**Background**
Fabricators of girders and box beams weld long straight seams by hand, and their quality drifts as the welder tires. They need a magnetic four-wheel welding carriage with a torch oscillator. One person sets it on horizontal steel plate, and it carries a gas-shielded torch along the seam without a laid track.

**Goals**
- Travel steplessly up to at least 650 mm/min.
- Weave the wire up to 15 mm either side, at up to 40 cycles a minute.
- Carry a torch and the hanging part of its hose, 2.5 kg together.
- Adjust the torch by at least 50 mm in height and 50 mm across, and reach the plate at work angles from plumb to 40°.
- Follow the outer face of a side plate, 100 to 150 mm from the carriage's centreline. Its top edge lies anywhere from 30 mm above the running surface to 35 mm below. Side force is up to 100 N at each contact.
- Hold to thick, clean plate with at least 280 N. Let go by hand with no more than 60 N, and stay released.
- Cross a 3 mm high butt weld.
- Don't topple when a snagged hose pulls horizontally with 200 N.

**Constraints**
- The wheels must fit a running strip 150 mm wide.
- Mass with torch: 12 kg at most.
- Torch: 18 mm neck, 24 mm at its widest below the neck.
- Supply: 24 V DC, 2.5 A, by cord. No mains on the carriage.
- The torch must be electrically isolated from the chassis.
- Spatter and grinding dust are constant. Steel under the wheels may reach 200 °C beside earlier passes.
- Volume: 300 a year. Parts and assembly should cost about 1,200 euros a unit.

**Design reasoning**

**What the plate and the hose ask**

The carriage will weigh about 9 kg, or 88 N, and torch and hose add 24.5 N. With 315 N of magnet pull the wheels press on the plate with 428 N. Torch and hose hang 141 mm beyond the far axle, so with the carriage itself taken as balanced that axle carries 158 + 44 + 24.5 × 293/152 = 249 N. The hardest moment for the drive is when it meets the 3 mm weld. On a 50 mm wheel the contact moves round to acos(22/25) = 28.4°, which takes 249 × tan 28.4° = 135 N. I allow 60 N for rolling and hose drag, an estimate still to be tested. That makes 195 N, or 4.9 N m at the axle.

Driving one axle would be cheaper. At a friction of 0.5 on dusty scale even the far one grips with only 125 N, and would spin at the weld. All four wheels grip with about 210 N, so I drive the far axle and chain the near one to it: two 18-tooth sprockets and 82 links, with the axles 152.4 mm apart. An eccentric bronze disc takes up slack.

A 12 W, 5,000 rpm brushless motor gives 0.0229 N m. Through a 36:1 planetary head and a 30:1 worm that is 0.0229 × 36 × 0.8 × 30 × 0.285 = 5.6 N m at starting efficiency, and 8.9 N m running. Speed is 5,000/1,080 = 4.6 rpm, or 727 mm/min. A spur train would waste less, but a pull on the hose could then roll the carriage unless a brake held it. The worm's 3.6° lead locks itself. At 8.9 N m its thrust is 8.9/0.015 = 593 N, which a 6002 bearing takes both ways.

The hose is clipped to the deck 66 mm above the plate, with slack from there to the torch. Pulled toward the seam, the carriage would tip about its outer treads at 315 × 57/66 = 272 N from the magnets alone. Taken at the torch's tail, some 280 mm up, the same pull would have four times the lever.

**Letting go of the plate**

An electromagnet lets go when someone pulls the cord, so I use four neodymium blocks on a steel yoke, 6.5 mm above the plate. They hang between two stainless cheeks, pivoted at the far end and carried near the handle by a cross shaft. That shaft holds 315 × 91/136 = 211 N. Pulling it up directly breaks the 60 N limit, so the shaft rolls along cams in the cheeks instead. They start at 6°, where 211 × tan 6° is 22 N, and steepen as the magnets weaken. Detents and friction bring the pull to about 50 N, to be tested. A 36 mm pull lifts the magnets 6 mm and leaves about 90 N. At its end the cam runs over a crest, so the remaining pull keeps the handle out. Two ball plungers help; there is no latch.

The pan under the magnets is 1.5 mm stainless 304. Mild steel there would short the poles. Its smooth underside is 4.5 mm above the plate.

**Following the side plate**

Steered wheels would need a linkage and a sensor. Fixed wheels and two guide arms do the job: set the leading arm 9 mm longer, and the carriage crabs by about 2° and keeps both rollers on the face. The arms are slotted 16 × 10 steel bars held by wing screws. Each upright is a shallow channel, so that one screw holds it square on its tab. With the roller fully down, 100 N acts 92 mm below the tab's screw: 9,200 N mm on about 41 mm³ beside the slot is 224 MPa, which S355 bears.

**Swinging the wire**

A motorised cross slide would weave level, but its guides would work all day in spatter. A pendulum needs only a spindle in a closed housing. With the wire 246 mm from the axis, 15 mm is 3.5° and lifts the tip by 0.5 mm, which the arc tolerates.

That holds only if the torch passes through the axis. So the torch clamp sits on a 40 mm arm with an eye at each end, and the operator lays arm and torch in line before weaving. In line, the 24.5 N of torch and hose acts at most 119 mm from the axis, or 2.9 N m. A NEMA 17 stepper gives 0.42 × 30 × 0.285 = 3.6 N m through the same worm size and the same bought bronze wheel as the travel drive. Backlash shows at the wire: 0.02 mm at the mesh is 0.02 × 246/15 = 0.3 mm. The spindle therefore runs in an eccentric that sets the mesh and later takes up wear.

Height and cross adjustment use two slides with one extruded section, face to face on a shared block. Each has 136 − 44 = 92 mm of travel. The height needs it: with the torch plumb, in line and drawn right up in its clamp, the wire meets flat plate 32 mm before the slide's lower end, and a slide 30 mm shorter would leave only 30 mm of the 50. The cross slide could be shorter, but at one length it shares the column's bars, gib and screw. The M12 screws lock themselves and move about 55 N. The hose load hangs 148 mm beyond the column's bars, so its 3.6 N m puts about 100 N on bushes 36 mm apart. The oscillator's own weight adds perhaps 40 N to that, and the 8 mm bars carry that easily. A gib takes up play and locks each slide; its four screws stand 32 mm apart, so that one always bears behind the 44 mm block. A clamped swivel turns the oscillator through 70°.

A 19 mm phenolic block under the column isolates the torch's side from the chassis. Separate screws enter it from above and below, and the column's screw heads stop 3 mm short of the deck. Two phenolic half shells isolate the torch itself; they lift out with it, and the nozzle passes the 25 mm bore.

**Building three hundred a year**

At this volume and a target of 1,200 euros, casting tools don't pay, since the frame's bearing seats and roller tracks would still need machining. Frame, deck and housings are milled from 6061 and mostly anodised. The box, shield and covers are laser-cut sheet, bent where needed. The one die I buy is for the slide section, which serves 600 bodies a year. The treads are silicone, moulded onto the hubs, because ordinary rubber won't stand 200 °C steel.

Motors, bearings, chain, worm wheels, plugs and switches are bought. The 24 V cord enters on the side away from the seam. A 6 mm cable passes the slides on their near side and arches into the oscillator's top, with slack for their travel. The stop switch cuts both motors and the arc relay directly.

Assembly starts with the frame upside down: the far axle drops into its slots with worm wheel and sprocket already pinned on, then the magnet unit goes in, and the near axle after it. The travel drive hangs under the deck, and all the deck screws open from above, so deck, box and slides lift off together for service.

**Check against the brief**

- Travel speed: met, 727 mm/min.
- Weave: met, with the torch in line. Drawn right up, it needs 4.2° for 15 mm, and 40 cycles a minute then peak at 4.2 × 2π × 40/60 = 18°/s of the drive's 65. Off to one side, the hose can ask more than the stepper gives.
- Payload of 2.5 kg: met on drive torque, 2.9 N m against 3.6; the grip of the arm's two eyes is to be tested.
- Adjustment: met. Across it is 92 mm. In height, with the torch plumb and in line over flat plate, the upper 92 − 32 = 60 mm can be used, which keeps the 50 even if the wire stands out 10 mm further than drawn; the rest serves grooves and slanted torches. Work angle: met, from plumb to 45° with the height slide down.
- Guiding face: met. Both rollers reach from 71 to 169 mm; the arms pass 35 mm above the plate, and the rollers go 40 mm below it. The wing screws' grip at 100 N is to be tested.
- Hold: about 315 N estimated, to be tested. At 100 °C the magnets would have lost about a tenth of their flux and hold only 315 × 0.9² = 255 N, so their temperature must be worked out and the blocks enlarged to suit. Release force: to be tested, about 50 N expected. Tipping the carriage off the remaining 90 N takes 90 × 76/220 = 31 N at the handles, besides its weight. Staying released: by crest and detents, to be tested under knocks.
- 3 mm weld: met on clearance. On dusty scale the grip is only some 15 N above the need, and slides and oscillator load the far axle more than I assumed. That load must be worked out, grippier treads chosen if it eats the margin, and the crossing tested.
- Hose pull: met only while the clip holds, about 270 N before tipping. If the hose slips through, the magnets alone resist only 315 × 57/280 = 64 N at the torch's tail, and the carriage's weight adds little. The clip's grip on the hose is to be tested at 200 N; if it slips, the hose needs a collar there.
- Running strip: met, 126 mm over the treads.
- Mass: about 9.6 kg estimated, to be weighed.
- Torch fit: met, an 18 mm neck in the shells and 24 mm through a 25 mm bore. Isolation: met as drawn, by 3.5 mm shells and the 19 mm block; its resistance under grinding dust is to be measured.
- Supply: met, 24 × (0.7 + 0.7 + 0.1) = 36 W of 60, with no mains aboard.
- Heat and dust: to be tested. The treads are silicone and the drives are housed, but the slides stay open at the front, and the magnets, good for 150 °C, hang 6.5 mm above the plate. The slides still need bellows, and the magnets a hotter grade if they pass 150 °C.
- Cost: not costed; parts and assembly must be priced against the 1,200 euros before release. The shared worm wheel, the single slide section and the absence of casting tools serve it.

One danger can't be left with the user. There is no bump switch or plate-end sensor. The controller stops on overload, and the operator must set the seam's length so that the run ends before the plate does; set wrongly, it sends 9 kg and a burning torch over the girder's end. Each end of the carriage must therefore get a switch that feels for the plate ahead of the wheels. While its end leads, it cuts both motors and the arc relay when it finds none, yet lets the carriage back away. This need is missed. Still to be worked out are a feeler that bears spatter and 200 °C steel, its place among the guide arms and handles, and a circuit that picks the leading end without relying on the controller. That it stops in time, and isn't fooled by a 3 mm weld or by spatter, is then to be tested. The model below doesn't have these switches yet, and can't be released without them.

design.py (build123d, millimetres) builds the pieces and their assembly, and ends with product, the parts list, where each made piece names the folder of its shop programs. Its other words: bodies: what moves as one, the first standing still; joins: how the copies of a body hold; joints: a tree, each at 0 in the pose drawn; stops: copies that meet at the end of a range; couples: gears, screws, belts and cables; followers: pushed along until they touch; rolls: how it runs on the floor; cables: drawn only; order: each copy with the way it comes from, and how far; show: about six seconds of the product at work; along: threaded on before the wire is fixed; edge: stands at a table's edge; yearly: how many are made in a year; spec: the ratings, loads, sizes and flows of such a product; drives: what moves each axis; tools: tool points with their payload. Part 1 of 4:

FILE: design.py
"""Magnetic four-wheel welding carriage with a torch oscillator.

x runs across the seam, y along it. The origin lies on the running surface, midway between the wheels.
"""
from math import atan2, cos, degrees, dist, hypot, pi, radians, sin, sqrt, tan

from build123d import *


# ---------------------------------------------------------------- standard parts
PITCH = {3: 0.5, 4: 0.7, 5: 0.8, 6: 1, 8: 1.25, 10: 1.5, 12: 1.75}
CLEAR = {3: 3.4, 4: 4.5, 5: 5.5, 6: 6.6}
CAP_HEAD = {3: 5.5, 4: 7, 5: 8.5, 6: 10}
COUNTERBORE = {3: 6, 4: 7.5, 5: 9.5, 6: 11}
BEARINGS = {6200: (10, 30, 9), 6002: (15, 32, 9), 688: (8, 16, 5), 608: (8, 22, 7), 6901: (12, 24, 6), "MR126": (6, 12, 4)}
LEAD_IN = 0.5
SLIP, RUN = 0.02, 0.05  # taken off the shaft
GRIP, DRILL_POINT = 0.01, 118  # a hole grips its dowel by so much
SHEET, BEND_R = 1.5, 1.5


def polar(radius, angle, centre=(0, 0)):
    return centre[0] + radius * cos(radians(angle)), centre[1] + radius * sin(radians(angle))


def grid(us, vs):
    return [(u, v) for u in us for v in vs]


def both(size, centre=0):
    return centre - size, centre + size


# ---------------------------------------------------------------- chassis
FRAME_X, FRAME_Y, FRAME_Z0, FRAME_Z1 = 38, 104, 6, 72
FRAME_WALL, FRAME_END, FRAME_R, FRAME_CHAMFER = 10, 4, 6.5, 0.7
DECK_Z, DECK_X0, DECK_X1 = 80, -68.5, 83
STEP_Y, STEP_DEPTH = -38, 1
END_T, END_X0, END_Z0, END_NOTCH_Z = 8, -65, 26, 50
END_Y = FRAME_Y + END_T
WALL_X = FRAME_X - FRAME_WALL / 2
END_SCREWS = grid(both(WALL_X), (33, 56))
DECK_SCREWS = grid(both(WALL_X), (-24, 10, 44))  # all open from above: the deck lifts off with box, slides and drive on it
DECK_DOWELS, DOWEL_D, DOWEL_L, DOWEL_OUT = [(-WALL_X, -8), (WALL_X, 95)], 4, 12, 4.5
COVER_T, COVER_RIM, COVER_SIDE, COVER_SCREW_Z = SHEET, 13, 48, 13  # a pan, screwed through its rims
COVER_SIDE_SCREWS, COVER_END_SCREWS = grid(both(36), (COVER_SCREW_Z,)), grid(both(WALL_X), (COVER_SCREW_Z,))
CLEARANCE = FRAME_Z0 - COVER_T  # nothing between the wheels hangs lower, so the carriage crosses a 3 mm butt weld
SKIRT_T, SKIRT_SCREWS, SKIRT_WASHER_T = 2, grid((-90, 0, 90), (75.5,)), 0.8
SHIELD_Z0 = 5
APRON_Z0 = 52
# The torch's hose is clipped low on the chassis, with slack from there to the torch: a taut hose stalls the carriage, and can't pull it over
HOSE_CLIP_AT, HOSE_D, HOSE_CLIP_W, HOSE_CLIP_WALL, HOSE_TAB_T, HOSE_REACH = (75, 14), 25, 15, 3, 1.6, 26

# ---------------------------------------------------------------- travel drive
WHEEL_D, RIM_D, WHEEL_W, WHEEL_X, HUB_L = 50, 42, 20, 43, 15
AXLE_Z, AXLE_D, AXLE_X, AXLE_THREAD = WHEEL_D / 2, 12, 65, 8
JOURNAL_D, _, AXLE_BEARING_W = BEARINGS[6200]
SUPPORT_D, SUPPORT_T, AXLE_SLOT, AXLE_FLOAT = 16, 1.2, 13, 0.1
ABUTMENT_D = 27  # leaves a shoulder for the outer ring alone, of a 6200 or a 6002
AXLE_SHOULDER, AXLE_STEP = FRAME_X - AXLE_BEARING_W - SUPPORT_T, FRAME_X + HUB_L - 2
KEY_W, KEY_L, KEY_SINK, KEY_X = 3, 10, 1.8, 44.5
PLATE_D, PLATE_T, PLATE_FLAT = 50, 3, 19
PLATE_SCREWS = [polar(20.5, a) for a in (90, 200, 340)]
CHAIN_PITCH, CHAIN_LINKS, SPROCKET_TEETH, ROLLER_D, CHAIN_X = 4.7625, 82, 18, 2.48, 24  # size 15 chain
SPROCKET_R = CHAIN_PITCH / 2 / sin(pi / SPROCKET_TEETH)
AXLE_Y = (CHAIN_LINKS - SPROCKET_TEETH) * CHAIN_PITCH / 4
AXLES = grid(both(AXLE_Y), (AXLE_Z,))
SPROCKET_PIN_Z, SPROCKET_PIN_D, LINK_R = 7, 2.5, 2.15
TENSIONER_D, TENSIONER_T, TENSIONER_THROW = 30, 7, 9  # turned down on the upper run, it takes up 1% of the chain's length
TENSIONER_AT = (20, round(AXLE_Z + SPROCKET_R + LINK_R + TENSIONER_D / 2 - TENSIONER_THROW, 1))
DRIVE_X = -4

# One size of worm and one stock throated wheel serve both powered axes
MODULE, TEETH, PRESSURE, WORM_D = 1, 30, 20, 16
TRAVEL_BACKLASH, WEAVE_BACKLASH = 0.1, 0.02  # all of it comes off the worm's thread
WORM_LEAD, WORM_OD, WORM_ROOT = pi * MODULE, WORM_D + 2 * MODULE, WORM_D - 2.5 * MODULE
WORM_GROOVE = WORM_LEAD / 2 - 2.5 * MODULE * tan(radians(PRESSURE))  # width at the root, before backlash
CENTRES = (WORM_D + TEETH * MODULE) / 2
WORM_THREAD, WORM_NECK_D, WORM_COLLAR, WORM_COLLAR_D, WORM_ROOM_D = 8, 13, 15, 17, 19.5
WORM_RUN_OUT = WORM_COLLAR - (WORM_COLLAR_D - WORM_NECK_D) / 2
WHEEL_OD, FACE_W, WORM_HUB_D, WORM_HUB_Z, WORM_PIN_Z, PIN_D = 33, 10, 22, 15, 10, 3
# The travel worm's thrust goes into a 6002 both ways, 593 N at most against 710 allowed; the 688 at its tail floats.
TRAVEL_TAIL, TRAVEL_HEAD, TRAVEL_WORM_END, TRAVEL_SCREW_Z, TAIL_FLOAT = -18, 22, 34, 17.5, 1
CASE_FACE = TRAVEL_HEAD + BEARINGS[6002][2]
RING_GROOVE_D, RING_GROOVE_W, RING_D, RING_T = 14.2, 0.7, 16.8, 0.6
WORM_Z = AXLE_Z + CENTRES
CASE_X, CASE_Y1, CASE_Z0, CASE_Z1 = 22, 21, -19, FRAME_Z1 - WORM_Z  # about the mesh, on the worm's axis
TUNNEL_Y0, TUNNEL_Y1, TUNNEL_Z, TUNNEL_STEP = -20, 12.5, -4, -11
CASE_SCREWS, CASE_DOWELS = grid(both(16), (-11, 15)), grid(both(16), (2,))
MOTOR_PLATE_T, MOTOR_PLATE_BORE, MOTOR_PLATE_SCREWS, MOTOR_PLATE_DOWELS = 8, 21, grid(both(18), (-11, 18)), grid(both(17), (11,))
TRAVEL_MOTOR_Z = CASE_FACE + MOTOR_PLATE_T
PILOT_D, PILOT_H, SHAFT_L = 22, 2, 24
GEARHEAD_D, GEARHEAD_L, MOTOR_D, GEARMOTOR_L, GEARHEAD_RATIO, GEARHEAD_SHAFT = 36, 34, 32, 78, 36, 8
LEAD_EXIT = (-19, 0, -66)
GEARHEAD_SCREWS = [polar(14, a) for a in range(45, 360, 90)]
SHAFT_FLAT = 0.5

# ---------------------------------------------------------------- magnet and its release
MAGNET, MAGNET_PULL = (40, 25, 10), 315  # newtons on thick plate, poles alternating; 90 are left once they are lifted
MAGNET_Z, MAGNET_YS = 6.5, (-39, -13, 13, 39)
YOKE_X, YOKE_Y, YOKE_T, YOKE_SLOT = 20.5, 54, 7, 1
YOKE_SEAT = MAGNET_YS[-1] + MAGNET[1] / 2 + 0.2
YOKE_Z = MAGNET_Z + MAGNET[2] - YOKE_SLOT
CHEEK_T, CHEEK_SCREWS = 3, grid((-39, 0, 39), (YOKE_Z + 4,))
# The pull on the handle is about 50 N: the cam starts shallow, and the lever shaft rolls both in the cheeks and in the frame.
PIVOT, PIVOT_D, LIFT_ANGLE = (91, 11), 6, 3.8
LEVER_Y, LEVER_Z, LEVER_SLOT, PULL = -45, 60, 7, 36
LEVER_D, CAM_ROLLER_D, CAM_ROLLER_W = BEARINGS["MR126"]
CAM_PLAY, CAM_START, CAM_FINISH, CAM_CREST_R = 0.3, 6, -6, 10  # the cam's slopes at its two ends, and the radius over its crest
TRACK_PLAY, ROLLER_GAP = 0.1, 0.2
TRACK_DEPTH = CAM_ROLLER_W + ROLLER_GAP
CHEEK_XS, CHEEK_END, CHEEK_TOP = both(YOKE_X + CHEEK_T / 2, DRIVE_X), -95.5, 78  # its top when lifted
CHEEK_POCKET = (7, 68, 6.5, -59.5)  # width, length, depth and middle of the room for each cheek under the deck
# The rollers' left faces: in the left track, in both cheeks and in the right track
ROLLER_XS = (-FRAME_X, FRAME_WALL - FRAME_X + ROLLER_GAP, CHEEK_XS[1] - CAM_ROLLER_W / 2, FRAME_X - CAM_ROLLER_W)
ROD_D, ROD_PLAY, DETENT_AT, DETENT_DEPTH, DETENT_W = 10, 0.2, 38, 0.7, 3
ROD_GUIDE_Y, ROD_GUIDE_Z0, ROD_GUIDE_RIM, ROD_GUIDE_FOOT, ROD_GUIDE_R = -16, 30, 9, 6, 6.5  # each rod is guided over 96, so the handle can't cock
ROD_GUIDE_SCREWS = grid((ROD_GUIDE_Y - END_T / 2,), (34, 41))
ROD_L = END_Y + ROD_GUIDE_Y + PULL + 2
ROD_SPIGOT_D, ROD_SPIGOT_L, ROD_PIN_D, ROD_PIN_L = 7, 12, 2.5, 10
BUSH_D, BUSH_SHOULDER_D, BUSH_L, BUSH_GRIP = 12, 13.5, 22, 0.06
CLIP_D, CLIP_T, CLIP_GROOVE, CLIP_GAP = 5, 0.7, 0.75, 0.1
CLIP_XS = sorted([ROLLER_XS[k] - CLIP_GAP - CLIP_GROOVE for k in (0, 2)] + [ROLLER_XS[k] + CAM_ROLLER_W + CLIP_GAP for k in (1, 2, 3)])
LEVER_EYE, PIVOT_EYE, SPACER_BORE, SPACER_D = LEVER_D + 0.2, PIVOT_D + 0.1, PIVOT_D + 0.2, 8
LEVER_X = 66

# ---------------------------------------------------------------- loop handles
HANDLE_X, HANDLE_PITCH, HANDLE_LEG, HANDLE_REACH, HANDLE_BAR, HANDLE_T = 9, 120, 22, 38, 13, 11
HANDLE_R, HANDLE_INNER_R, HANDLE_EDGE_R, HANDLE_TAP = 22, 9, 3, 14
HANDLE_Z = 72.5
LIP_T, LIP_H, LIP_SPAN, LIP_GAP = 3, 7, 88, 48  # two lips under the release loop, for fingers that come from below; each stays a finger clear of the wing screws
HANDLE_LEGS, ROD_XS = both(HANDLE_PITCH / 2), both(HANDLE_PITCH / 2, HANDLE_X)

# ---------------------------------------------------------------- guide arms
ARM_W, ARM_T, ARM_L, ARM_Z = 16, 10, 215, 43  # bright flat bar
ARM_SLOT, BAR_SLOT_W = (5, 210), 6  # the slot's two ends: it runs right up to the upright
ARM_XS, WING_XS = (-178, -169), (-55, 13)
ARM_YS = (-END_Y, END_Y + ARM_T)
# The upright is a shallow channel. It rides on a tab that is welded to the arm's end, so that one screw holds it square.
UPRIGHT_W, UPRIGHT_T, UPRIGHT_WEB, UPRIGHT_L, UPRIGHT_SLOT = 25, 6, 3, 105, (15, 96)
CHANNEL_W, CHANNEL_PLAY = 20, 0.2
KEYED_W, KEYED_H = CHANNEL_W - CHANNEL_PLAY, UPRIGHT_T - UPRIGHT_WEB + CHANNEL_PLAY
TAB_W, TAB_T, TAB_Y, TAB_Z = 30, 8, -30, 49  # with the place of its screw, beside the bar
TAB_ENDS = (-UPRIGHT_W / 2, -TAB_Y)
HOLDER_L, HOLDER_W, HOLDER_T, HOLDER_Z, HOLDER_CORNER = 32, 32, 11, 0.5, 6
FORK_X, FORK_ZS = 10, (2.5, 7.5)
HOLDER_SCREWS = grid(both(5.5), (sum(FORK_ZS) / 2,))
GUIDE_X, GUIDE_D, GUIDE_W, GUIDE_BORE = 22, 23, 4.6, 6
GUIDE_HEAD_D, GUIDE_HEAD_T, GUIDE_PIN_GRIP = 8.5, 2.5, 0.02

# ---------------------------------------------------------------- slides
RED_X0, RED_X1, RED_Y0, RED_Y1, RED_T = -28, 78, 28, 110, 19
RED_SCREWS = grid((-4, 69), (38, 98))
SLIDE_W, SLIDE_BACK, SLIDE_FRONT, SLIDE_WALL, SLIDE_ROOM, SLIDE_L = 58, -15, 13, 6, 39, 136
RIBS, RIB_PITCH, RIB_W, RIB_DEPTH = 11, 4.6, 2, 0.6
FOOT_T, HEAD_T = 8, 12
SLIDE_TOP = FOOT_T + SLIDE_L + HEAD_T
CAP_SCREWS = grid(both(24), (-9, 7))
GUIDE_BARS, BAR_D, BAR_SEAT = grid(both(13), (0,)), 8, 6
BAR_PLAY, BAR_SEAT_D, SLIDE_BUSH_D, SLIDE_BUSH_L, SLIDE_BUSH_GRIP = 0.03, 7.94, 10, 8, 0.03  # the bars run in bushes, and are pressed into seats reamed 5/16 inch
GIB_W, GIB_T, GIB_Y, GIB_PLAY, GIB_SCREW_L = 8, 3, -1, 0.2, 6  # the gib takes up the play, and locks the slide
GIB_SCREWS, GIB_SIDES = grid((GIB_Y,), [20 + k * (SLIDE_L - 40) / 3 for k in range(4)]), (1, -1)  # on the column's right, and under the cross slide
FEED_D, FEED_JOURNAL, WASHER_T, KNOB_BORE, KNOB_PIN_D, KNOB_PIN_Z = 12, 8, 1.6, 6, 2.5, 5
# The collar is a nut: run down until the wave washer is flat, backed off a fifth of a turn and locked, it takes up 0.8 either way, and the knob bears no thrust
COLLAR_PITCH, COLLAR_D, COLLAR_T, COLLAR_SINK, COLLAR_SCREW_L, WAVE_T, WAVE_GAP, KNOB_GAP = 1, 18, 5.5, 3, 5, 0.5, 0.7, 0.8
COLLAR_Z = SLIDE_TOP - COLLAR_SINK + WASHER_T + WAVE_GAP
KNOB_Z = COLLAR_Z + COLLAR_T + KNOB_GAP
BLOCK_L, BLOCK_PLAY, BLOCK_AXIS = 44, 0.5, 14
NUT_D, NUT_L, NUT_GRIP, FEED_CLEAR = 14, 20, 0.03, 12.5  # each screw runs in a bronze nut, pressed against a shoulder in the block
COLUMN_X, COLUMN_Y, COLUMN_Z = 39, 69, DECK_Z + RED_T
CROSS_X, CROSS_Y, CROSS_Z = -36, COLUMN_Y + 2 * BLOCK_AXIS, 147

# ---------------------------------------------------------------- swivel
SWIVEL_X, SWIVEL_SETBACK = 13, 8
SWIVEL_Y = CROSS_Y - SLIDE_BACK + SWIVEL_SETBACK
QUADRANT_T, QUADRANT_ZS, QUADRANT_RIM, QUADRANT_R = 8, (14, -28), 7.5, 14  # the undersides of both
ARC_R, ARC_W, ARC_START, ARC_SWEEP, LOCK_D = 37, 9, 73, 70, 8
BASE_X0, BASE_X1, BASE_STEP, BASE_Y1, BASE_R, BASE_WEB = -22, 28, 14, 44, 8.5, 10.5
BASE_Z0, BASE_Z1, SHOULDER_D, SHOULDER_L = QUADRANT_ZS[1] + QUADRANT_T + 0.3, QUADRANT_ZS[0], 8, 10
BASE_SCREWS = grid((BASE_X0 + 6, BASE_X1 - 6), both(11, -3))
HANGER_T, HANGER_Y0, HANGER_Y1, HANGER_Z1 = 8, -6, 52, 65
HANGER_X, HANGER_SCREW_YS = CROSS_X - SWIVEL_X, (0, 10, 45)
HANGER_SCREWS = grid(HANGER_SCREW_YS, [z + QUADRANT_T / 2 for z in QUADRANT_ZS])

# ---------------------------------------------------------------- oscillator, about the spindle's axis on its near face
OSC_X0, OSC_X1, OSC_Y1, OSC_Z0, OSC_Z1, OSC_T, TOP_T = -44.5, 22.5, 51, -21, 87, 4, 6
OSC_AT = (CROSS_X - OSC_X1 - SHEET, 126, 189)
OSC_MID, OSC_WORM = (OSC_X0 + OSC_X1) / 2, (-CENTRES, OSC_Y1 / 2)
WEAVE_CASE_Z, WEAVE_PLATE_T, SHIM_T = 35, 6, 0.5
STEPPER_Z = WEAVE_CASE_Z + WEAVE_PLATE_T
# The weave worm's upper bearing also centres the motor's plate, and a shim over it takes out the end play
WEAVE_TAIL, WEAVE_WORM_END, WEAVE_SCREW_Z = -19, STEPPER_Z - PILOT_H - SHIM_T, 26
WEAVE_HEAD, WEAVE_SHOULDER_D = WEAVE_WORM_END - BEARINGS[6901][2], 14.5
TOP_SCREW_Z = OSC_Z1 - 3.5
NEAR_CASE_SCREWS = grid(both(20, OSC_MID), (-16, 7.5))
FAR_CASE_SCREWS = grid(both(28.5, OSC_MID), (-16.5, 30))
TOP_SCREWS = grid(both(20, OSC_MID), (TOP_SCREW_Z,))
MID_SCREW = [(-25, STEPPER_Z - 2.5)]
SPARE_HOLES = grid((*both(29, OSC_MID), *both(4.5, OSC_MID)), (11, TOP_SCREW_Z))
SIDE_TOP_SCREWS, SIDE_CASE_SCREWS = grid(both(15, OSC_Y1 / 2), (TOP_SCREW_Z,)), grid(both(15, OSC_Y1 / 2), (12,))
MOUNT_SCREWS = [(9.5, -9), (9.5, 16.5), (36, 16.5)]
WHEEL_ROOM_D, WHEEL_ROOM_Y, HUB_ROOM_D, HUB_ROOM_Y = 36, OSC_WORM[1] - FACE_W / 2 - 1, 29, OSC_WORM[1] - WORM_HUB_Z - 0.5
THROW, ECCENTRIC_FLANGE_D, ECCENTRIC_FLANGE_T, ECCENTRIC_NOSE_D, ECCENTRIC_BORE, ECCENTRIC_NIP = 0.5, 40, 2, 32, 20, 0.03
SPACER_T, PRELOAD_T, SPINDLE_COLLAR_D, SPINDLE_COLLAR_T = 1, 1, 15.5, 1.5
ECCENTRIC_Y0, ECCENTRIC_SCREW = OSC_WORM[1] + FACE_W / 2 + SPACER_T, [(0, 42)]
STEPPER_W, STEPPER_L, STEPPER_SHAFT, STEPPER_TAIL, STEPPER_SCREWS = 42, 39.8, 5, 15, grid(both(15.5), both(15.5))  # NEMA 17
STEPPER_PLATE_SCREWS = grid((13,), both(12, OSC_WORM[1]))
FLAG_Y, FLAG_L, FLAG_TIP = OSC_WORM[1] - WORM_PIN_Z, 24, 13.5
SENSOR_AT, SENSOR_D, SENSOR_PITCH, SENSOR_L = (3, FLAG_Y), 5, 0.5, 21  # set aside, so that it switches as the flag passes the centre
OSC_SOCKET = (8, OSC_WORM[1])
HAND_WHEEL_D, HAND_WHEEL_STEM, HAND_WHEEL_H, HAND_WHEEL_HEAD, HAND_WHEEL_SCREW, HAND_WHEEL_BORE_L = 23, 14, 17, 7, 4, 10

# ---------------------------------------------------------------- torch and its clamp
# The clamp turns in one eye of an arm, whose other eye turns on the spindle. Swung into line with the torch, the arm puts the torch through the weave's axis:
# the weave is then even, and the wire reaches 246 from that axis, which takes it to the plate at work angles up to 45 degrees
TORCH_ARM_L, TORCH_ARM_ANGLE, TORCH_ARM_Y, TORCH_ARM_T = 40, 30, 58, 12
EYE_D, EYE_R, EYE_EAR, EYE_SCREW_Z, EYE_SCREW_L, SLIT_W, EYE_FLOAT = 12, 11, 17, 11.5, 20, 1.5, 0.2
SPINDLE_END, SPINDLE_TAP, END_WASHER_T, ECCENTRIC_Y1 = TORCH_ARM_Y + TORCH_ARM_T + EYE_FLOAT, 10.5, 1.2, TORCH_ARM_Y - SPINDLE_COLLAR_T
CLAMP_D, CLAMP_Y, CLAMP_Z, CLAMP_EDGE_R = 38, 2.5, 18, 3  # a round barrel about the torch, set off toward the thumb screw to give its thread room
CLAMP_BACK, CLAMP_FRONT = both(CLAMP_D / 2, CLAMP_Y)
SHANK_Z, LUG_R, LUG_Y, PAD_W, PAD_T, PAD_Z, PAD_R = 25, 8, -14.5, 23, 4.5, 2, 6.5  # the pad stands the clamp clear of the spindle's screw
SHANK_Y = CLAMP_BACK - PAD_T
SHANK_END = SHANK_Y - TORCH_ARM_T - EYE_FLOAT
# The thumb screw bears on a flat, and shuts two insulating half shells on the torch; they lift out with it, and the bore passes its nozzle
NECK_D, SLEEVE_D, SLEEVE_GAP, SLEEVE_FLANGE, SLEEVE_FLANGE_D, SLEEVE_FLAT, SLEEVE_FLAT_W = 18, 25, 1, 2, 28, 0.8, 10
CLAMP_TOP = CLAMP_Z - SLEEVE_FLANGE
TONGUE_W, TONGUE_Y, TONGUE_PLAY = 7.8, 1.5, 0.1  # each shell's tongue lies in the other's notch, so the screw keeps both in
THUMB_D, THUMB_T, THUMB_THREAD, THUMB_STEM, THUMB_RELIEF = 33, 9, 8, 15, (6.2, 3)
TORCH_BEND_Z, TORCH_BEND_R, TORCH_BEND, TORCH_TAIL, TORCH_SPIGOT = 21, 26, 55, 98, 24
TORCH_TUBE, TORCH_BORE, INSULATOR_Z, NOZZLE_Z, NOZZLE_END, NOZZLE_D, STICK_OUT = 10, 5, -61, -71, -165, 23, 16
NOZZLE_SEAM, NOZZLE_BAND, JACKET_COLLAR_D = -111, (-114, -130), 22

# ---------------------------------------------------------------- control box, about its near left lower corner
BOX_AT, BOX_W, BOX_D, BOX_H, BOX_KNEE, BOX_SLOPE = (-67, -END_Y, DECK_Z), 150, 72, 100, 25, 12
BOX_LOW = BOX_H - (BOX_W - BOX_KNEE) * tan(radians(BOX_SLOPE))
FLANGE_W, FLANGE_Z0, BOX_SCREW_X, CLINCH_D = 13, 4, 8, 4.2
BOX_LOW_SCREWS, BOX_TOP_SCREWS = grid((BOX_SCREW_X, BOX_W - BOX_SCREW_X), (9,)), [(BOX_SCREW_X, 83), (BOX_W - BOX_SCREW_X, 58)]
PANEL_Z, PANEL_KNEE, PANEL_L, PANEL_GAP = 91, 32, 118.5, 0.3
EAR_W, EAR_DEPTH, EAR_LEFT, EAR_RIGHT, EAR_RELIEF = 10, 14, 3.2, 117.7, 1.5
SLOPE = Location((PANEL_KNEE, 0, PANEL_Z), (0, BOX_SLOPE, 0))
WINDOW_AT, WINDOW_W, WINDOW_L, WINDOW_LAP = (18, BOX_D / 2), 20, 42, 2
DISPLAY_POSTS, DISPLAY_POST_D, DISPLAY_POST_L = grid((WINDOW_AT[0],), both(26.5, WINDOW_AT[1])), 4.2, 12
TOGGLES, DIALS = [(15, 21), (57, 21), (103, 21), (103, 51)], [(36, 41), (82, 41)]  # down the slope, and along y
FOIL_T, FOIL_GAP = 0.5, 0.1  # the panel's foil runs up to the walls, and shuts its gaps and bend reliefs against dust
INLET, GLAND, TRIGGER = (28, 21), (42, 41), (54, 15)  # on the right wall
SOCKET_D, SMALL_D, DIAL_D, PANEL_PLAY = 16, 12, 7, 0.4
BOARD_AT, BOARD_SIZE, BOARD_T, BOARD_R, SPACER_L = (63, 33), (116, 52), 1.6, 2, 12
BOARD_HOLES = grid(both(53), both(20))
BOARD_Z = SHEET + SPACER_L
GROMMET_AT, GROMMET_D, GROMMET_BORE, GROMMET_RIM = (63, 60), 10, 7, 13
# JST plugs on the main board: place, series, ways and turn. No two are alike, so no leads can be swapped
PLUGS = {"J1": ((-40, 21), "EH", 2, 0), "J2": ((25, 21), "XH", 5, 0), "J3": ((51, 4), "XH", 7, 90), "J4": ((41, 21), "XH", 2, 0), "J5": ((-53, 0), "XH", 4, 90),
         "J6": ((0, 12), "XH", 3, 0), "J7": ((38, 9), "PH", 4, 0), "J8": ((38, -20), "PH", 3, 0), "J9": ((-21, -20), "PH", 2, 0), "J10": ((20, -20), "EH", 3, 0)}
PLUG_PITCH, PLUG_DEPTH, PLUG_H, PLUG_AMPS = [dict(zip(("PH", "XH", "EH"), sizes)) for sizes in ((2, 2.5, 2.5), (4.5, 5.8, 3.8), (8, 9.8, 8.1), (2, 3, 3))]


def shifted(points, by):
    return [(u + by[0], v + by[1]) for u, v in points]


SPACERS = shifted(BOARD_HOLES, BOARD_AT)

# ---------------------------------------------------------------- modelling aids
WAYS = {"+X": (1, 0, 0), "-X": (-1, 0, 0), "+Y": (0, 1, 0), "-Y": (0, -1, 0), "+Z": (0, 0, 1), "-Z": (0, 0, -1)}
UP, DOWN = (Align.CENTER, Align.CENTER, Align.MIN), (Align.CENTER, Align.CENTER, Align.MAX)


def face(way, level, points=((0, 0),), datum=Location()):
    """Places on the face that looks along `way`; each point gives the two other coordinates, in order."""
    axis = "XYZ".index(way[1])
    return [datum * Plane((*p[:axis], level, *p[axis:]), x_dir=(1, 0, 0) if axis == 2 else (0, 0, 1), z_dir=WAYS[way]).location for p in points]


def outline(*corners):
    """A polygon; a third number rounds that corner."""
    with BuildSketch() as shape:
        Polygon(*[c[:2] for c in corners], align=None)
        for corner in corners:
            if len(corner) == 3:
                fillet(shape.vertices().sort_by_distance((*corner[:2], 0))[0], corner[2])
    return shape.sketch


def block(xs, ys, zs, mode=Mode.ADD):
    with Locations((min(xs), min(ys), min(zs))):
        Box(max(xs) - min(xs), max(ys) - min(ys), max(zs) - min(zs), align=Align.MIN, mode=mode)


def turned(*profile, mode=Mode.ADD):
    """Revolves corners (diameter, z) about Z; a third number chamfers that corner."""
    with BuildSketch(Plane.XZ) as section:
        Polygon(*[(c[0] / 2, c[1]) for c in profile], align=None)
        for corner in profile:
            if len(corner) == 3:
                chamfer(section.vertices().sort_by_distance((corner[0] / 2, corner[1], 0))[0], corner[2])
    revolve(section.sketch, Axis.Z, mode=mode)


def prism(shape, z0, z1, mode=Mode.ADD):
    extrude(Pos(Z=z0) * shape, z1 - z0, dir=(0, 0, 1), mode=mode)


def hexagon(flats, z0, z1, mode=Mode.ADD):
    with BuildSketch() as section:
        RegularPolygon(flats / 2, 6, major_radius=False)
    prism(section.sketch, z0, z1, mode)


def drilled(places, d, depth, lead=0):
    with Locations(*places):
        Cylinder(d / 2, depth, align=DOWN, mode=Mode.SUBTRACT)
        if lead:
            Cone(d / 2, d / 2 + lead, lead, align=DOWN, mode=Mode.SUBTRACT)


def tapped(places, d, depth):
    """A blind thread, with two pitches of the core hole under it."""
    drilled(places, d, depth)
    drilled(places, round(d - PITCH[d], 1), depth + 2 * PITCH[d])


def countersunk(places, d, depth):
    drilled(places, CLEAR[d], depth, lead=1.12 * d - CLEAR[d] / 2)


def counterbored(places, d, sink, depth):
    drilled(places, CLEAR[d], depth)
    drilled(places, COUNTERBORE[d], sink)


def seat(bearing):
    """H7: the outer ring slides in."""
    return BEARINGS[bearing][1]


# ---------------------------------------------------------------- chassis
def make_frame():
    with BuildPart() as frame:
        block(both(FRAME_X), both(FRAME_Y), (FRAME_Z0, FRAME_Z1))
        chamfer(frame.edges().group_by(Axis.Z)[0], FRAME_CHAMFER)
        with BuildSketch(Plane.XY.offset(FRAME_Z0)):
            RectangleRounded(2 * (FRAME_X - FRAME_WALL), 2 * (FRAME_Y - FRAME_END), FRAME_R)
        extrude(amount=FRAME_Z1 - FRAME_Z0, mode=Mode.SUBTRACT)
        with BuildSketch(Plane.YZ), Locations((LEVER_Y - PULL / 2, LEVER_Z)):
            SlotOverall(PULL + LEVER_D, LEVER_SLOT)
        extrude(amount=FRAME_X, both=True, mode=Mode.SUBTRACT)
        with BuildSketch(Plane.YZ.offset(-FRAME_X), Plane.YZ.offset(FRAME_X - TRACK_DEPTH)), Locations((LEVER_Y - PULL / 2, LEVER_Z + TRACK_PLAY / 2)):
            SlotCenterToCenter(PULL + 1, CAM_ROLLER_D + TRACK_PLAY)
        extrude(amount=TRACK_DEPTH, mode=Mode.SUBTRACT)
        for way, x in (("-X", -FRAME_X), ("+X", FRAME_X)):
            drilled(face(way, x, AXLES), seat(6200), AXLE_BEARING_W + AXLE_FLOAT, LEAD_IN)
            drilled(face(way, x, AXLES), ABUTMENT_D, FRAME_WALL + 1)
            drilled(face(way, x, [PIVOT]), PIVOT_D, FRAME_WALL + 1)
            tapped(face(way, x, [p for axle in AXLES for p in shifted(PLATE_SCREWS, axle)] + COVER_SIDE_SCREWS), 3, 6)
            tapped(face(way, x, ROD_GUIDE_SCREWS), 3, 7)
        for y in both(AXLE_Y):  # each axle goes in from below with its wheels pinned on
            block(both(FRAME_X), both(AXLE_SLOT / 2, y), (FRAME_Z0, AXLE_Z), Mode.SUBTRACT)
        drilled(face("+X", FRAME_X, [TENSIONER_AT]), CLEAR[5], FRAME_WALL)
        tapped(face("+Z", FRAME_Z1, DECK_SCREWS), 4, 9.5)
        drilled(face("+Z", FRAME_Z1, DECK_DOWELS), DOWEL_D - GRIP, DOWEL_L - DOWEL_OUT + 0.5, 0.3)
        for way, y in (("-Y", -FRAME_Y), ("+Y", FRAME_Y)):
            tapped(face(way, y, END_SCREWS), 4, 9.5)
            tapped(face(way, y, COVER_END_SCREWS), 3, 6)
            drilled(face(way, y, [(WING_XS[1], ARM_Z)]), CLEAR[5], 1.5)  # room for the wing screw's tip
    return frame.part


def make_deck():
    with BuildPart() as deck:
        thick = DECK_Z - FRAME_Z1
        block((DECK_X0, DECK_X1), both(FRAME_Y), (0, thick))
        step = outline((DECK_X0 - 1, STEP_Y), (-FRAME_X, STEP_Y, 7), (-FRAME_X, FRAME_Y + 1), (DECK_X0 - 1, FRAME_Y + 1))
        prism(step, thick - STEP_DEPTH, thick, Mode.SUBTRACT)
        with BuildSketch(), Locations(*grid(CHEEK_XS, (CHEEK_POCKET[3],))):
            SlotOverall(CHEEK_POCKET[1], CHEEK_POCKET[0], rotation=90)
        extrude(amount=CHEEK_POCKET[2], mode=Mode.SUBTRACT)
        countersunk(face("+Z", thick, DECK_SCREWS), 4, thick)
        countersunk(face("+Z", thick, shifted(CASE_SCREWS, (DRIVE_X, AXLE_Y))), 5, thick)
        drilled(face("-Z", 0, DECK_DOWELS + shifted(CASE_DOWELS, (DRIVE_X, AXLE_Y))), DOWEL_D + SLIP, DOWEL_OUT + 1, 0.3)
        drilled(face("+Z", thick, RED_SCREWS), 5, thick)
        drilled(face("+Z", thick, shifted(SPACERS, BOX_AT)), 3, thick)
        drilled(face("+Z", thick, grid(ROD_XS, (DETENT_AT - END_Y,)) + [HOSE_CLIP_AT]), 6, thick)
        drilled(face("+Z", thick, shifted([GROMMET_AT], BOX_AT)), 16, thick, LEAD_IN)
        edge = shifted(SKIRT_SCREWS, (0, -FRAME_Z1))
        tapped(face("-X", DECK_X0, edge) + face("+X", DECK_X1, edge), 4, 8.5)
    return deck.part


def end_blank():
    top = DECK_Z - STEP_DEPTH
    with BuildSketch(Plane.XZ) as shape:
        add(outline((END_X0, END_Z0, 2), (FRAME_X, END_Z0, 2), (FRAME_X, END_NOTCH_Z, 7), (DECK_X1, END_NOTCH_Z, 2), (DECK_X1, top), (END_X0, top)))
    return shape.sketch


def make_handle_plate():
    with BuildPart() as plate:
        extrude(end_blank(), END_T)
        countersunk(face("-Y", -END_T, END_SCREWS), 4, END_T)
        drilled(face("-Y", -END_T, grid(WING_XS, (ARM_Z,))), 5, END_T)
        drilled(face("+Y", 0, grid(ROD_XS, (LEVER_Z,))), BUSH_D, END_T, 0.3)
        countersunk(face("+Y", 0, grid(ROD_XS, (HANDLE_Z,))), 5, END_T)
    return plate.part


def make_end_plate():
    with BuildPart() as plate:
        extrude(end_blank(), END_T)
        countersunk(face("+Y", 0, END_SCREWS), 4, END_T)
        drilled(face("+Y", 0, grid(WING_XS, (ARM_Z,))), 5, END_T)
    return plate.part


def cover_section(half):
    """Across the pan, whose rims lie on faces `half` from the middle."""
    out, top = half + COVER_T, CLEARANCE + COVER_RIM
    return outline((-out, top), (-out, CLEARANCE, 2 * COVER_T), (out, CLEARANCE, 2 * COVER_T), (out, top),
                   (half, top), (half, FRAME_Z0, COVER_T), (-half, FRAME_Z0, COVER_T), (-half, top))


def make_bottom_cover():
    with BuildPart() as cover:
        extrude(Plane.YZ * cover_section(FRAME_Y), FRAME_X - COVER_T, both=True)
        extrude(Plane.XZ * cover_section(FRAME_X), COVER_SIDE, both=True)
        for axis, half, points in (("X", FRAME_X, COVER_SIDE_SCREWS), ("Y", FRAME_Y, COVER_END_SCREWS)):
            drilled(face("-" + axis, -half - COVER_T, points) + face("+" + axis, half + COVER_T, points), CLEAR[3], COVER_T)
    return cover.part


def skirt(bottom):
    top = DECK_Z - STEP_DEPTH / 2
    with BuildSketch() as shape:
        add(outline((-END_Y, bottom, 3), (END_Y, bottom, 3), (END_Y, top, 1), (-END_Y, top, 1)))
        with Locations(*SKIRT_SCREWS):
            Circle(CLEAR[4] / 2, mode=Mode.SUBTRACT)
    return shape.sketch


def make_spatter_shield():
    with BuildPart() as shield:
        extrude(skirt(SHIELD_Z0), SKIRT_T)
    return shield.part


def make_apron():
    with BuildPart() as apron:
        extrude(skirt(APRON_Z0), SKIRT_T)
    return apron.part


def handle_loop():
    outer, inner = (HANDLE_PITCH + HANDLE_LEG) / 2, (HANDLE_PITCH - HANDLE_LEG) / 2
    bar = HANDLE_BAR - HANDLE_REACH
    return outline((-outer, 0), (-outer, -HANDLE_REACH, HANDLE_R), (outer, -HANDLE_REACH, HANDLE_R), (outer, 0),
                   (inner, 0), (inner, bar, HANDLE_INNER_R), (-inner, bar, HANDLE_INNER_R), (-inner, 0))


def make_carrying_handle():
    with BuildPart() as handle:
        prism(handle_loop(), *both(HANDLE_T / 2))
        fillet([e for e in handle.edges().filter_by(Plane.XY) if e.center().Y < -1], HANDLE_EDGE_R)
        tapped(face("+Y", 0, grid(HANDLE_LEGS, (0,))), 5, HANDLE_TAP)
    return handle.part


LIP_AT = (WING_XS[1] - HANDLE_X, HANDLE_BAR - HANDLE_REACH - LIP_T / 2)


def finger_lip():
    with BuildSketch() as lip, Locations(LIP_AT):
        SlotOverall(LIP_SPAN, LIP_T)
    return lip.sketch


def make_release_handle():
    outer = lambda at: abs(at.X) > HANDLE_PITCH / 2 or at.Y < HANDLE_BAR / 2 - HANDLE_REACH
    with BuildPart() as handle:
        prism(handle_loop(), *both(HANDLE_T / 2))
        fillet([e for e in handle.edges().filter_by(Plane.XY) if e.center().Y < -1 and (e.center().Z > 0 or outer(e.center()))], HANDLE_EDGE_R)
        prism(finger_lip(), -HANDLE_T / 2 - LIP_H, -HANDLE_T / 2)
        block(both(LIP_GAP / 2, LIP_AT[0]), both(LIP_T, LIP_AT[1]), (-HANDLE_T / 2 - LIP_H, -HANDLE_T / 2), Mode.SUBTRACT)
        drilled(face("+Y", 0, grid(HANDLE_LEGS, (0,))), ROD_SPIGOT_D, ROD_SPIGOT_L + 2, 0.3)
        drilled(face("-Z", -HANDLE_T / 2, grid(HANDLE_LEGS, (-ROD_SPIGOT_L / 2,))), ROD_PIN_D, HANDLE_T)
    return handle.part


# ---------------------------------------------------------------- travel drive
def make_axle():
    half = [(AXLE_D - RUN, AXLE_SHOULDER), (JOURNAL_D, AXLE_SHOULDER), (JOURNAL_D, AXLE_STEP, 0.3), (AXLE_THREAD, AXLE_STEP),
            (AXLE_THREAD, AXLE_X, 0.8), (0, AXLE_X)]
    with BuildPart() as axle:
        turned(*[(d, -z, *edge) for d, z, *edge in half[::-1]], *half)
        with BuildSketch(Plane.YZ.offset(JOURNAL_D / 2 - KEY_SINK)), Locations(*grid((0,), both(KEY_X))):
            SlotOverall(KEY_L, KEY_W, rotation=90)
        extrude(amount=KEY_W, mode=Mode.SUBTRACT)
        drilled(face("+X", AXLE_D / 2, [(0, WORM_PIN_Z - DRIVE_X)]), PIN_D, AXLE_D)
        drilled(face("+X", AXLE_D / 2, [(0, SPROCKET_PIN_Z - CHAIN_X)]), SPROCKET_PIN_D, AXLE_D)
    return axle.part


def make_bearing_plate():
    with BuildPart() as plate:
        with BuildSketch():
            Circle(PLATE_D / 2)
            split(bisect_by=Plane.ZX.offset(-PLATE_FLAT))
            Circle(12, mode=Mode.SUBTRACT)
        extrude(amount=PLATE_T)
        countersunk(face("+Z", PLATE_T, PLATE_SCREWS), 3, PLATE_T)
    return plate.part


RIM_Z0, HUB_BOSS_D, DISH_D, KEYWAY_TO = WHEEL_X - FRAME_X, 16, 34, 6.4


def make_wheel_hub():
    with BuildPart() as hub:
        turned((JOURNAL_D + SLIP, 0, 0.3), (HUB_BOSS_D, 0, 0.3), (HUB_BOSS_D, RIM_Z0), (RIM_D, RIM_Z0), (RIM_D, RIM_Z0 + WHEEL_W),
               (DISH_D, RIM_Z0 + WHEEL_W, LEAD_IN), (DISH_D, HUB_L), (JOURNAL_D + SLIP, HUB_L))
        block((0, KEYWAY_TO), both(KEY_W / 2), (0, HUB_L), Mode.SUBTRACT)
    return hub.part


def make_tyre():
    with BuildPart() as tyre:
        with BuildSketch(Plane.XZ):
            add(outline((RIM_D / 2, 0), (WHEEL_D / 2, 0, 1.5), (WHEEL_D / 2, WHEEL_W, 1.5), (RIM_D / 2, WHEEL_W)))
        revolve(axis=Axis.Z)
    return tyre.part


def make_chain_tensioner():
    with BuildPart() as disc:
        turned((0, 0), (TENSIONER_D, 0, 0.3), (TENSIONER_D, TENSIONER_T, 0.3), (0, TENSIONER_T))
        drilled(face("+Z", TENSIONER_T, [(0, -TENSIONER_THROW)]), 5, TENSIONER_T)
    return disc.part


def worm_tail(bearing, end, d):
    """The corners from the worm's tail, over its thread, to its collar."""
    shoulder = end + BEARINGS[bearing][2]
    return [(0, end), (d, end, 0.3), (d, shoulder), (10.4, shoulder), (10.4, shoulder + 1), (WORM_NECK_D, shoulder + 1), (WORM_NECK_D, -WORM_THREAD - 1),
            (WORM_OD, -WORM_THREAD), (WORM_OD, WORM_THREAD), (WORM_NECK_D, WORM_THREAD + 1), (WORM_NECK_D, WORM_RUN_OUT), (WORM_COLLAR_D, WORM_COLLAR)]


def travel_worm_profile():
    d, land = BEARINGS[6002][0], CASE_FACE + RING_GROOVE_W
    return [*worm_tail(688, TRAVEL_TAIL, BEARINGS[688][0]), (WORM_COLLAR_D, TRAVEL_HEAD), (d, TRAVEL_HEAD), (d, CASE_FACE), (RING_GROOVE_D, CASE_FACE),
            (RING_GROOVE_D, land), (d, land), (d, TRAVEL_WORM_END, 0.3), (0, TRAVEL_WORM_END)]


def worm(profile, backlash, bore, motor_z, screw_z):
    """Right-hand, single start; the groove crosses +x at z = 0."""
    end, reach, root = profile[-1][1], WORM_OD / 2 + 0.2, (WORM_GROOVE + backlash) / 2
    mouth = root + (reach - WORM_ROOT / 2) * tan(radians(PRESSURE))
    with BuildPart(mode=Mode.PRIVATE) as groove:
        with BuildLine():
            Helix(WORM_LEAD, WORM_LEAD, WORM_D / 2)
        with BuildSketch(Plane.XZ):
            Polygon((WORM_ROOT / 2, -root), (reach, -mouth), (reach, mouth), (WORM_ROOT / 2, root), align=None)
        sweep(is_frenet=True)
    with BuildPart() as shaft:
        turned(*profile)
        for turn in range(-4, 4):
            add(Pos(Z=turn * WORM_LEAD) * groove.part, mode=Mode.SUBTRACT)
        drilled(face("+Z", end), bore, end - motor_z + SHAFT_L + 1, 0.3)
        drilled(face("+X", WORM_COLLAR_D / 2, [(0, screw_z)]), 4, WORM_COLLAR_D / 2)
    return shaft.part


def make_travel_worm():
    return worm(travel_worm_profile(), TRAVEL_BACKLASH, GEARHEAD_SHAFT, TRAVEL_MOTOR_Z, TRAVEL_SCREW_Z)


def make_travel_gear_case():
    motor_side = face("-Y", -CASE_FACE)
    cone = (WORM_ROOM_D - seat(688)) / 2 * tan(radians(90 - DRILL_POINT / 2))
    room = CASE_FACE - TRAVEL_TAIL - BEARINGS[688][2] - cone
    with BuildPart() as case:
        block(both(CASE_X), (-CASE_FACE, CASE_Y1), (CASE_Z0, CASE_Z1))
        block(both(CASE_X), (TUNNEL_Y0, TUNNEL_Y1), (CASE_Z0, TUNNEL_Z), Mode.SUBTRACT)
        block(both(CASE_X), (TUNNEL_Y0, CASE_Y1), (CASE_Z0, TUNNEL_STEP), Mode.SUBTRACT)
        drilled(motor_side, seat(6002), BEARINGS[6002][2], LEAD_IN)
        drilled(motor_side, ABUTMENT_D, BEARINGS[6002][2] + 0.5)
        drilled(motor_side, WORM_ROOM_D, room)
        with Locations(motor_side[0] * Pos(Z=-room)):  # the drill's point leads into the far seat
            Cone(seat(688) / 2, WORM_ROOM_D / 2, cone, align=DOWN, mode=Mode.SUBTRACT)
        drilled(motor_side, seat(688), CASE_FACE - TRAVEL_TAIL + TAIL_FLOAT)
        tapped(face("+Z", CASE_Z1, CASE_SCREWS), 5, 9.5)
        drilled(face("+Z", CASE_Z1, CASE_DOWELS) + face("-Y", -CASE_FACE, MOTOR_PLATE_DOWELS), DOWEL_D - GRIP, DOWEL_L - DOWEL_OUT + 0.5, 0.3)
        tapped(face("-Y", -CASE_FACE, MOTOR_PLATE_SCREWS[1::2]), 3, 9)
        drilled(face("-Y", -CASE_FACE, MOTOR_PLATE_SCREWS[::2]), 3, CASE_FACE + TUNNEL_Y0)
    return case.part


def make_travel_motor_plate():
    with BuildPart() as plate:
        prism(outline(*[(*c, 2) for c in ((-CASE_X, CASE_Z0), (CASE_X, CASE_Z0), (CASE_X, CASE_Z1 - 1), (-CASE_X, CASE_Z1 - 1))]), 0, MOTOR_PLATE_T)
        drilled(face("+Z", MOTOR_PLATE_T), PILOT_D, PILOT_H + 0.5, 0.3)
        drilled(face("+Z", MOTOR_PLATE_T), MOTOR_PLATE_BORE, MOTOR_PLATE_T)
        drilled(face("+Z", MOTOR_PLATE_T, MOTOR_PLATE_SCREWS), CLEAR[3], MOTOR_PLATE_T)
        drilled(face("-Z", 0, MOTOR_PLATE_DOWELS), DOWEL_D + SLIP, MOTOR_PLATE_T, 0.3)
        countersunk(face("-Z", 0, GEARHEAD_SCREWS), 3, MOTOR_PLATE_T)
    return plate.part


# ---------------------------------------------------------------- magnet and its release
def make_magnet_yoke():
    with BuildPart() as yoke:
        block(both(YOKE_X), both(YOKE_Y), (0, YOKE_T))
        block(both(YOKE_X), both(YOKE_SEAT), (0, YOKE_SLOT), Mode.SUBTRACT)
        edge = shifted(CHEEK_SCREWS, (0, -YOKE_Z))
        tapped(face("-X", -YOKE_X, edge) + face("+X", YOKE_X, edge), 3, 6)
    return yoke.part


def lowered(y, z):
    """Where a point of the lifted cheek lies once the magnet is down."""
    return polar(dist(PIVOT, (y, z)), degrees(atan2(z - PIVOT[1], y - PIVOT[0])) + LIFT_ANGLE, PIVOT)

def cam_window():
    """The cheek hangs on the roller by two tangent arcs: shallow where the magnets pull hardest, steeper as they let go, and at last over a crest.
    Under the roller it is cut away, so that no grit can wedge there."""
    start, end = (LEVER_Y, LEVER_Z), lowered(LEVER_Y - PULL, LEVER_Z)
    crest = Vector(polar(CAM_CREST_R, 90 + CAM_FINISH, end))
    span, down = crest - Vector(start), Vector(polar(1, CAM_START - 90))
    radius = (span.length ** 2 - CAM_CREST_R ** 2) / (2 * (CAM_CREST_R + span.dot(down)))
    knee = crest + (down * radius - span).normalized() * CAM_CREST_R
    first, last, low = polar(1, CAM_START, start), polar(-1, CAM_FINISH, end), end[1] - CAM_PLAY
    with BuildSketch() as window:
        with BuildLine():
            RadiusArc(start, knee, -radius)
            RadiusArc(knee, end, CAM_CREST_R)
            Polyline(end, last, (last[0], low), (first[0], low), first, start)
        make_face()
        offset(amount=CAM_ROLLER_D / 2)
    return window.sketch


def cheek():
    eye, top, belly = 4.6, YOKE_Z + YOKE_T + 1, MAGNET_Z + 2
    low, under_hub, chin = PIVOT[1] - eye, AXLE_Z - 10.5, lowered(LEVER_Y - PULL, LEVER_Z)[1] - CAM_ROLLER_D + 1
    brow, nose = lowered(LEVER_Y + 14, CHEEK_TOP), (CHEEK_END, lowered(CHEEK_END + 3, CHEEK_TOP)[1])
    with BuildSketch() as shape:
        add(outline((-YOKE_Y - 2, belly, 3), (YOKE_Y - 12, belly, 6), (YOKE_Y, low, 6), (PIVOT[0] + eye, low, 4), (PIVOT[0] + eye, PIVOT[1] + eye, 4),
                    (PIVOT[0] - 4, PIVOT[1] + eye, 4), (PIVOT[0] - 7, under_hub, 4), (YOKE_Y + 12, under_hub, 6), (YOKE_Y, top, 6), (-15, top, 12),
                    (*brow, 10), (*nose, 14), (CHEEK_END, chin, 10), (-YOKE_Y - 8, chin, 6)))
        add(cam_window(), mode=Mode.SUBTRACT)
        with Locations(PIVOT):
            Circle(PIVOT_EYE / 2, mode=Mode.SUBTRACT)
    return shape.sketch


def make_left_cheek():
    with BuildPart() as plate:
        extrude(cheek(), CHEEK_T)
        countersunk(face("-Z", 0, CHEEK_SCREWS), 3, CHEEK_T)
    return plate.part


def make_right_cheek():
    with BuildPart() as plate:
        extrude(cheek(), CHEEK_T)
        countersunk(face("+Z", CHEEK_T, CHEEK_SCREWS), 3, CHEEK_T)
    return plate.part


def ring(inner, outer, length, edge=()):
    with BuildPart() as piece:
        turned((inner, 0, *edge), (outer, 0, *edge), (outer, length, *edge), (inner, length, *edge))
    return piece.part


def make_pivot_spacer():
    return ring(SPACER_BORE, SPACER_D, FRAME_X - FRAME_WALL - CHEEK_XS[1] - CHEEK_T / 2 - 0.3)


def make_rod_bush():
    with BuildPart() as bush:
        turned((ROD_D, 0, 0.3), (BUSH_D + BUSH_GRIP, 0, 0.3), (BUSH_D + BUSH_GRIP, -END_T), (BUSH_SHOULDER_D, -END_T), (BUSH_SHOULDER_D, -BUSH_L, 0.3), (ROD_D, -BUSH_L, 0.3))
    return bush.part


def make_pull_rod():
    """The pin through its spigot clocks it, so that both rods' holes for the lever shaft lie in line."""
    d, spigot = ROD_D - ROD_PLAY, ROD_SPIGOT_D - SLIP
    notch = lambda z: [(d, z - DETENT_W / 2), (d - 2 * DETENT_DEPTH, z - 0.3), (d - 2 * DETENT_DEPTH, z + 0.3), (d, z + DETENT_W / 2)]
    with BuildPart() as rod:
        turned((0, -ROD_SPIGOT_L), (spigot, -ROD_SPIGOT_L, LEAD_IN), (spigot, 0), (d, 0), *notch(DETENT_AT), *notch(DETENT_AT + PULL), (d, ROD_L, 1), (0, ROD_L))
        drilled(face("+Y", ROD_D / 2, [(0, END_Y + LEVER_Y)]), LEVER_EYE, ROD_D)
        drilled(face("+X", ROD_SPIGOT_D / 2, [(0, -ROD_SPIGOT_L / 2)]), ROD_PIN_D, ROD_SPIGOT_D)
    return rod.part


def rod_guide(reach):
    """A bracket on the frame's wall for a rod's rear bush, `reach` from that wall."""
    end, (low, high) = reach + ROD_GUIDE_RIM, both(ROD_GUIDE_RIM, LEVER_Z)
    with BuildPart() as guide:
        prism(outline((0, ROD_GUIDE_Z0), (ROD_GUIDE_FOOT, ROD_GUIDE_Z0), (ROD_GUIDE_FOOT, low, ROD_GUIDE_R), (end, low, 2), (end, high, 2), (0, high)), 0, END_T)
        drilled(face("+Z", END_T, [(reach, LEVER_Z)]) + face("-Z", 0, [(reach, LEVER_Z)]), BUSH_D, END_T, 0.3)
        drilled(face("-X", 0, [(z, END_T / 2) for _, z in ROD_GUIDE_SCREWS]), CLEAR[3], ROD_GUIDE_FOOT)
    return guide.part


def make_left_rod_guide():
    return rod_guide(-ROD_XS[0] - FRAME_X)


def make_right_rod_guide():
    return rod_guide(ROD_XS[1] - FRAME_X)


def make_lever_shaft():
    d = LEVER_D - SLIP
    groove = lambda z: [(d, z), (CLIP_D, z), (CLIP_D, z + CLIP_GROOVE), (d, z + CLIP_GROOVE)]
    with BuildPart() as shaft:
        turned((0, -LEVER_X), (d, -LEVER_X, LEAD_IN), *[corner for x in CLIP_XS for corner in groove(x - HANDLE_X)], (d, LEVER_X, LEAD_IN), (0, LEVER_X))
    return shaft.part


# ---------------------------------------------------------------- guide arms
def make_guide_arm():
    with BuildPart() as arm:
        block((0, ARM_L), (-ARM_T, 0), both(ARM_W / 2))
        with BuildSketch(Plane.XZ), Locations((sum(ARM_SLOT) / 2, 0)):
            SlotOverall(ARM_SLOT[1] - ARM_SLOT[0], BAR_SLOT_W)
        extrude(amount=ARM_T, mode=Mode.SUBTRACT)
    return arm.part


def make_arm_tab():
    """About its screw, on the face that lies in the upright's channel."""
    with BuildPart() as tab:
        block(TAB_ENDS, both(TAB_W / 2), (KEYED_H, TAB_T))
        block(both(KEYED_W / 2), both(TAB_W / 2), (0, KEYED_H))
        drilled(face("-Z", 0), 5, TAB_T)
    return tab.part


def make_upright():
    with BuildPart() as upright:
        block(both(UPRIGHT_W / 2), (0, UPRIGHT_L), (0, UPRIGHT_T))
        block(both(CHANNEL_W / 2), (0, UPRIGHT_L), (UPRIGHT_WEB, UPRIGHT_T), Mode.SUBTRACT)
        with BuildSketch(), Locations((0, sum(UPRIGHT_SLOT) / 2)):
            SlotCenterToCenter(UPRIGHT_SLOT[1] - UPRIGHT_SLOT[0], BAR_SLOT_W, rotation=90)
        extrude(amount=UPRIGHT_WEB, mode=Mode.SUBTRACT)
        countersunk(face("-Z", 0, HOLDER_SCREWS), 3, UPRIGHT_WEB)
    return upright.part


def holder_blank():
    with BuildPart() as blank:
        block((0, HOLDER_L), both(HOLDER_W / 2), (0, HOLDER_T))
        chamfer(blank.edges().filter_by(Axis.Z).group_by(Axis.X)[-1], HOLDER_CORNER)
        drilled(face("+Z", HOLDER_T, [(GUIDE_X, 0)]), GUIDE_BORE, HOLDER_T, 0.3)
    return blank.part


def make_roller_holder():
    with BuildPart() as holder:
        add(holder_blank())
        for ys in zip(both(KEYED_W / 2), both(HOLDER_W / 2)):
            block((0, KEYED_H), ys, (0, HOLDER_T), Mode.SUBTRACT)
        block((FORK_X, HOLDER_L), both(HOLDER_W / 2), FORK_ZS, Mode.SUBTRACT)
        drilled(face("-X", 0, HOLDER_SCREWS), 3, FORK_X)
    return holder.part


def make_roller_pin():
    """From under its head: pressed into the fork's upper cheek, it runs on through the roller and the lower cheek."""
    tight, free, cheek, end = GUIDE_BORE + GUIDE_PIN_GRIP, GUIDE_BORE - RUN, HOLDER_T - FORK_ZS[1], HOLDER_T - 0.2
    with BuildPart() as pin:
        turned((0, -GUIDE_HEAD_T), (GUIDE_HEAD_D, -GUIDE_HEAD_T, 0.8), (GUIDE_HEAD_D, 0), (tight, 0), (tight, cheek - 0.3), (free, cheek), (free, end, 0.3), (0, end))
    return pin.part


def make_guide_roller():
    with BuildPart() as roller:
        turned((GUIDE_BORE, 0, 0.3), (GUIDE_D, 0, LEAD_IN), (GUIDE_D, GUIDE_W, LEAD_IN), (GUIDE_BORE, GUIDE_W, 0.3))
    return roller.part


# ---------------------------------------------------------------- slides
def make_insulating_block():
    with BuildPart() as base:
        prism(outline((RED_X0, RED_Y0, 2), (RED_X1, RED_Y0, 2), (RED_X1, RED_Y1, 2), (RED_X0, RED_Y1, 2)), 0, RED_T)
        counterbored(face("+Z", RED_T, RED_SCREWS), 5, 6.5, RED_T)
        counterbored(face("-Z", 0, shifted(CAP_SCREWS, (COLUMN_X, COLUMN_Y))), 4, 7, RED_T)
        drilled(face("+Z", RED_T, DECK_SCREWS[-1:]), 10, RED_T)  # way to a deck screw
    return base.part


def flutes():
    """The corners of each flute in the slide's back."""
    flute = ((-RIB_W / 2, 0), (-RIB_W / 4, RIB_DEPTH), (RIB_W / 4, RIB_DEPTH), (RIB_W / 2, 0))
    return [shifted(flute, ((k - (RIBS - 1) / 2) * RIB_PITCH, SLIDE_BACK)) for k in range(RIBS)]


def slide_corners(side):
    """The extruded section of both slides, about the feed screw; turned end for end, it has the gib's groove on the other side."""
    x, room, wall = SLIDE_W / 2, SLIDE_ROOM / 2, SLIDE_BACK + SLIDE_WALL
    floor, (near, far) = BLOCK_W / 2 + GIB_T + GIB_PLAY, both((GIB_W + GIB_PLAY) / 2, GIB_Y)
    corners = [(-x, SLIDE_BACK, 1.5), *[corner for flute in flutes() for corner in flute], (x, SLIDE_BACK, 1.5), (x, SLIDE_FRONT, 1.5), (room, SLIDE_FRONT, 0.5),
               (room, far), (floor, far), (floor, near), (room, near), (room, wall, 1), (-room, wall, 1), (-room, SLIDE_FRONT, 0.5), (-x, SLIDE_FRONT, 1.5)]
    return [(side * u, *rest) for u, *rest in corners[::side]]


def gib_screws(side, level, datum=Location()):
    return face("+X" if side > 0 else "-X", side * level, GIB_SCREWS, datum)


def slide_body(side):
    with BuildPart() as body:
        prism(outline(*slide_corners(side)), 0, SLIDE_L)
        tapped(face("-Z", 0, CAP_SCREWS) + face("+Z", SLIDE_L, CAP_SCREWS), 4, 11.5)
        drilled(gib_screws(side, SLIDE_W / 2), 4, (SLIDE_W - SLIDE_ROOM) / 2)
    return body.part


def make_column_body():
    return slide_body(GIB_SIDES[0])
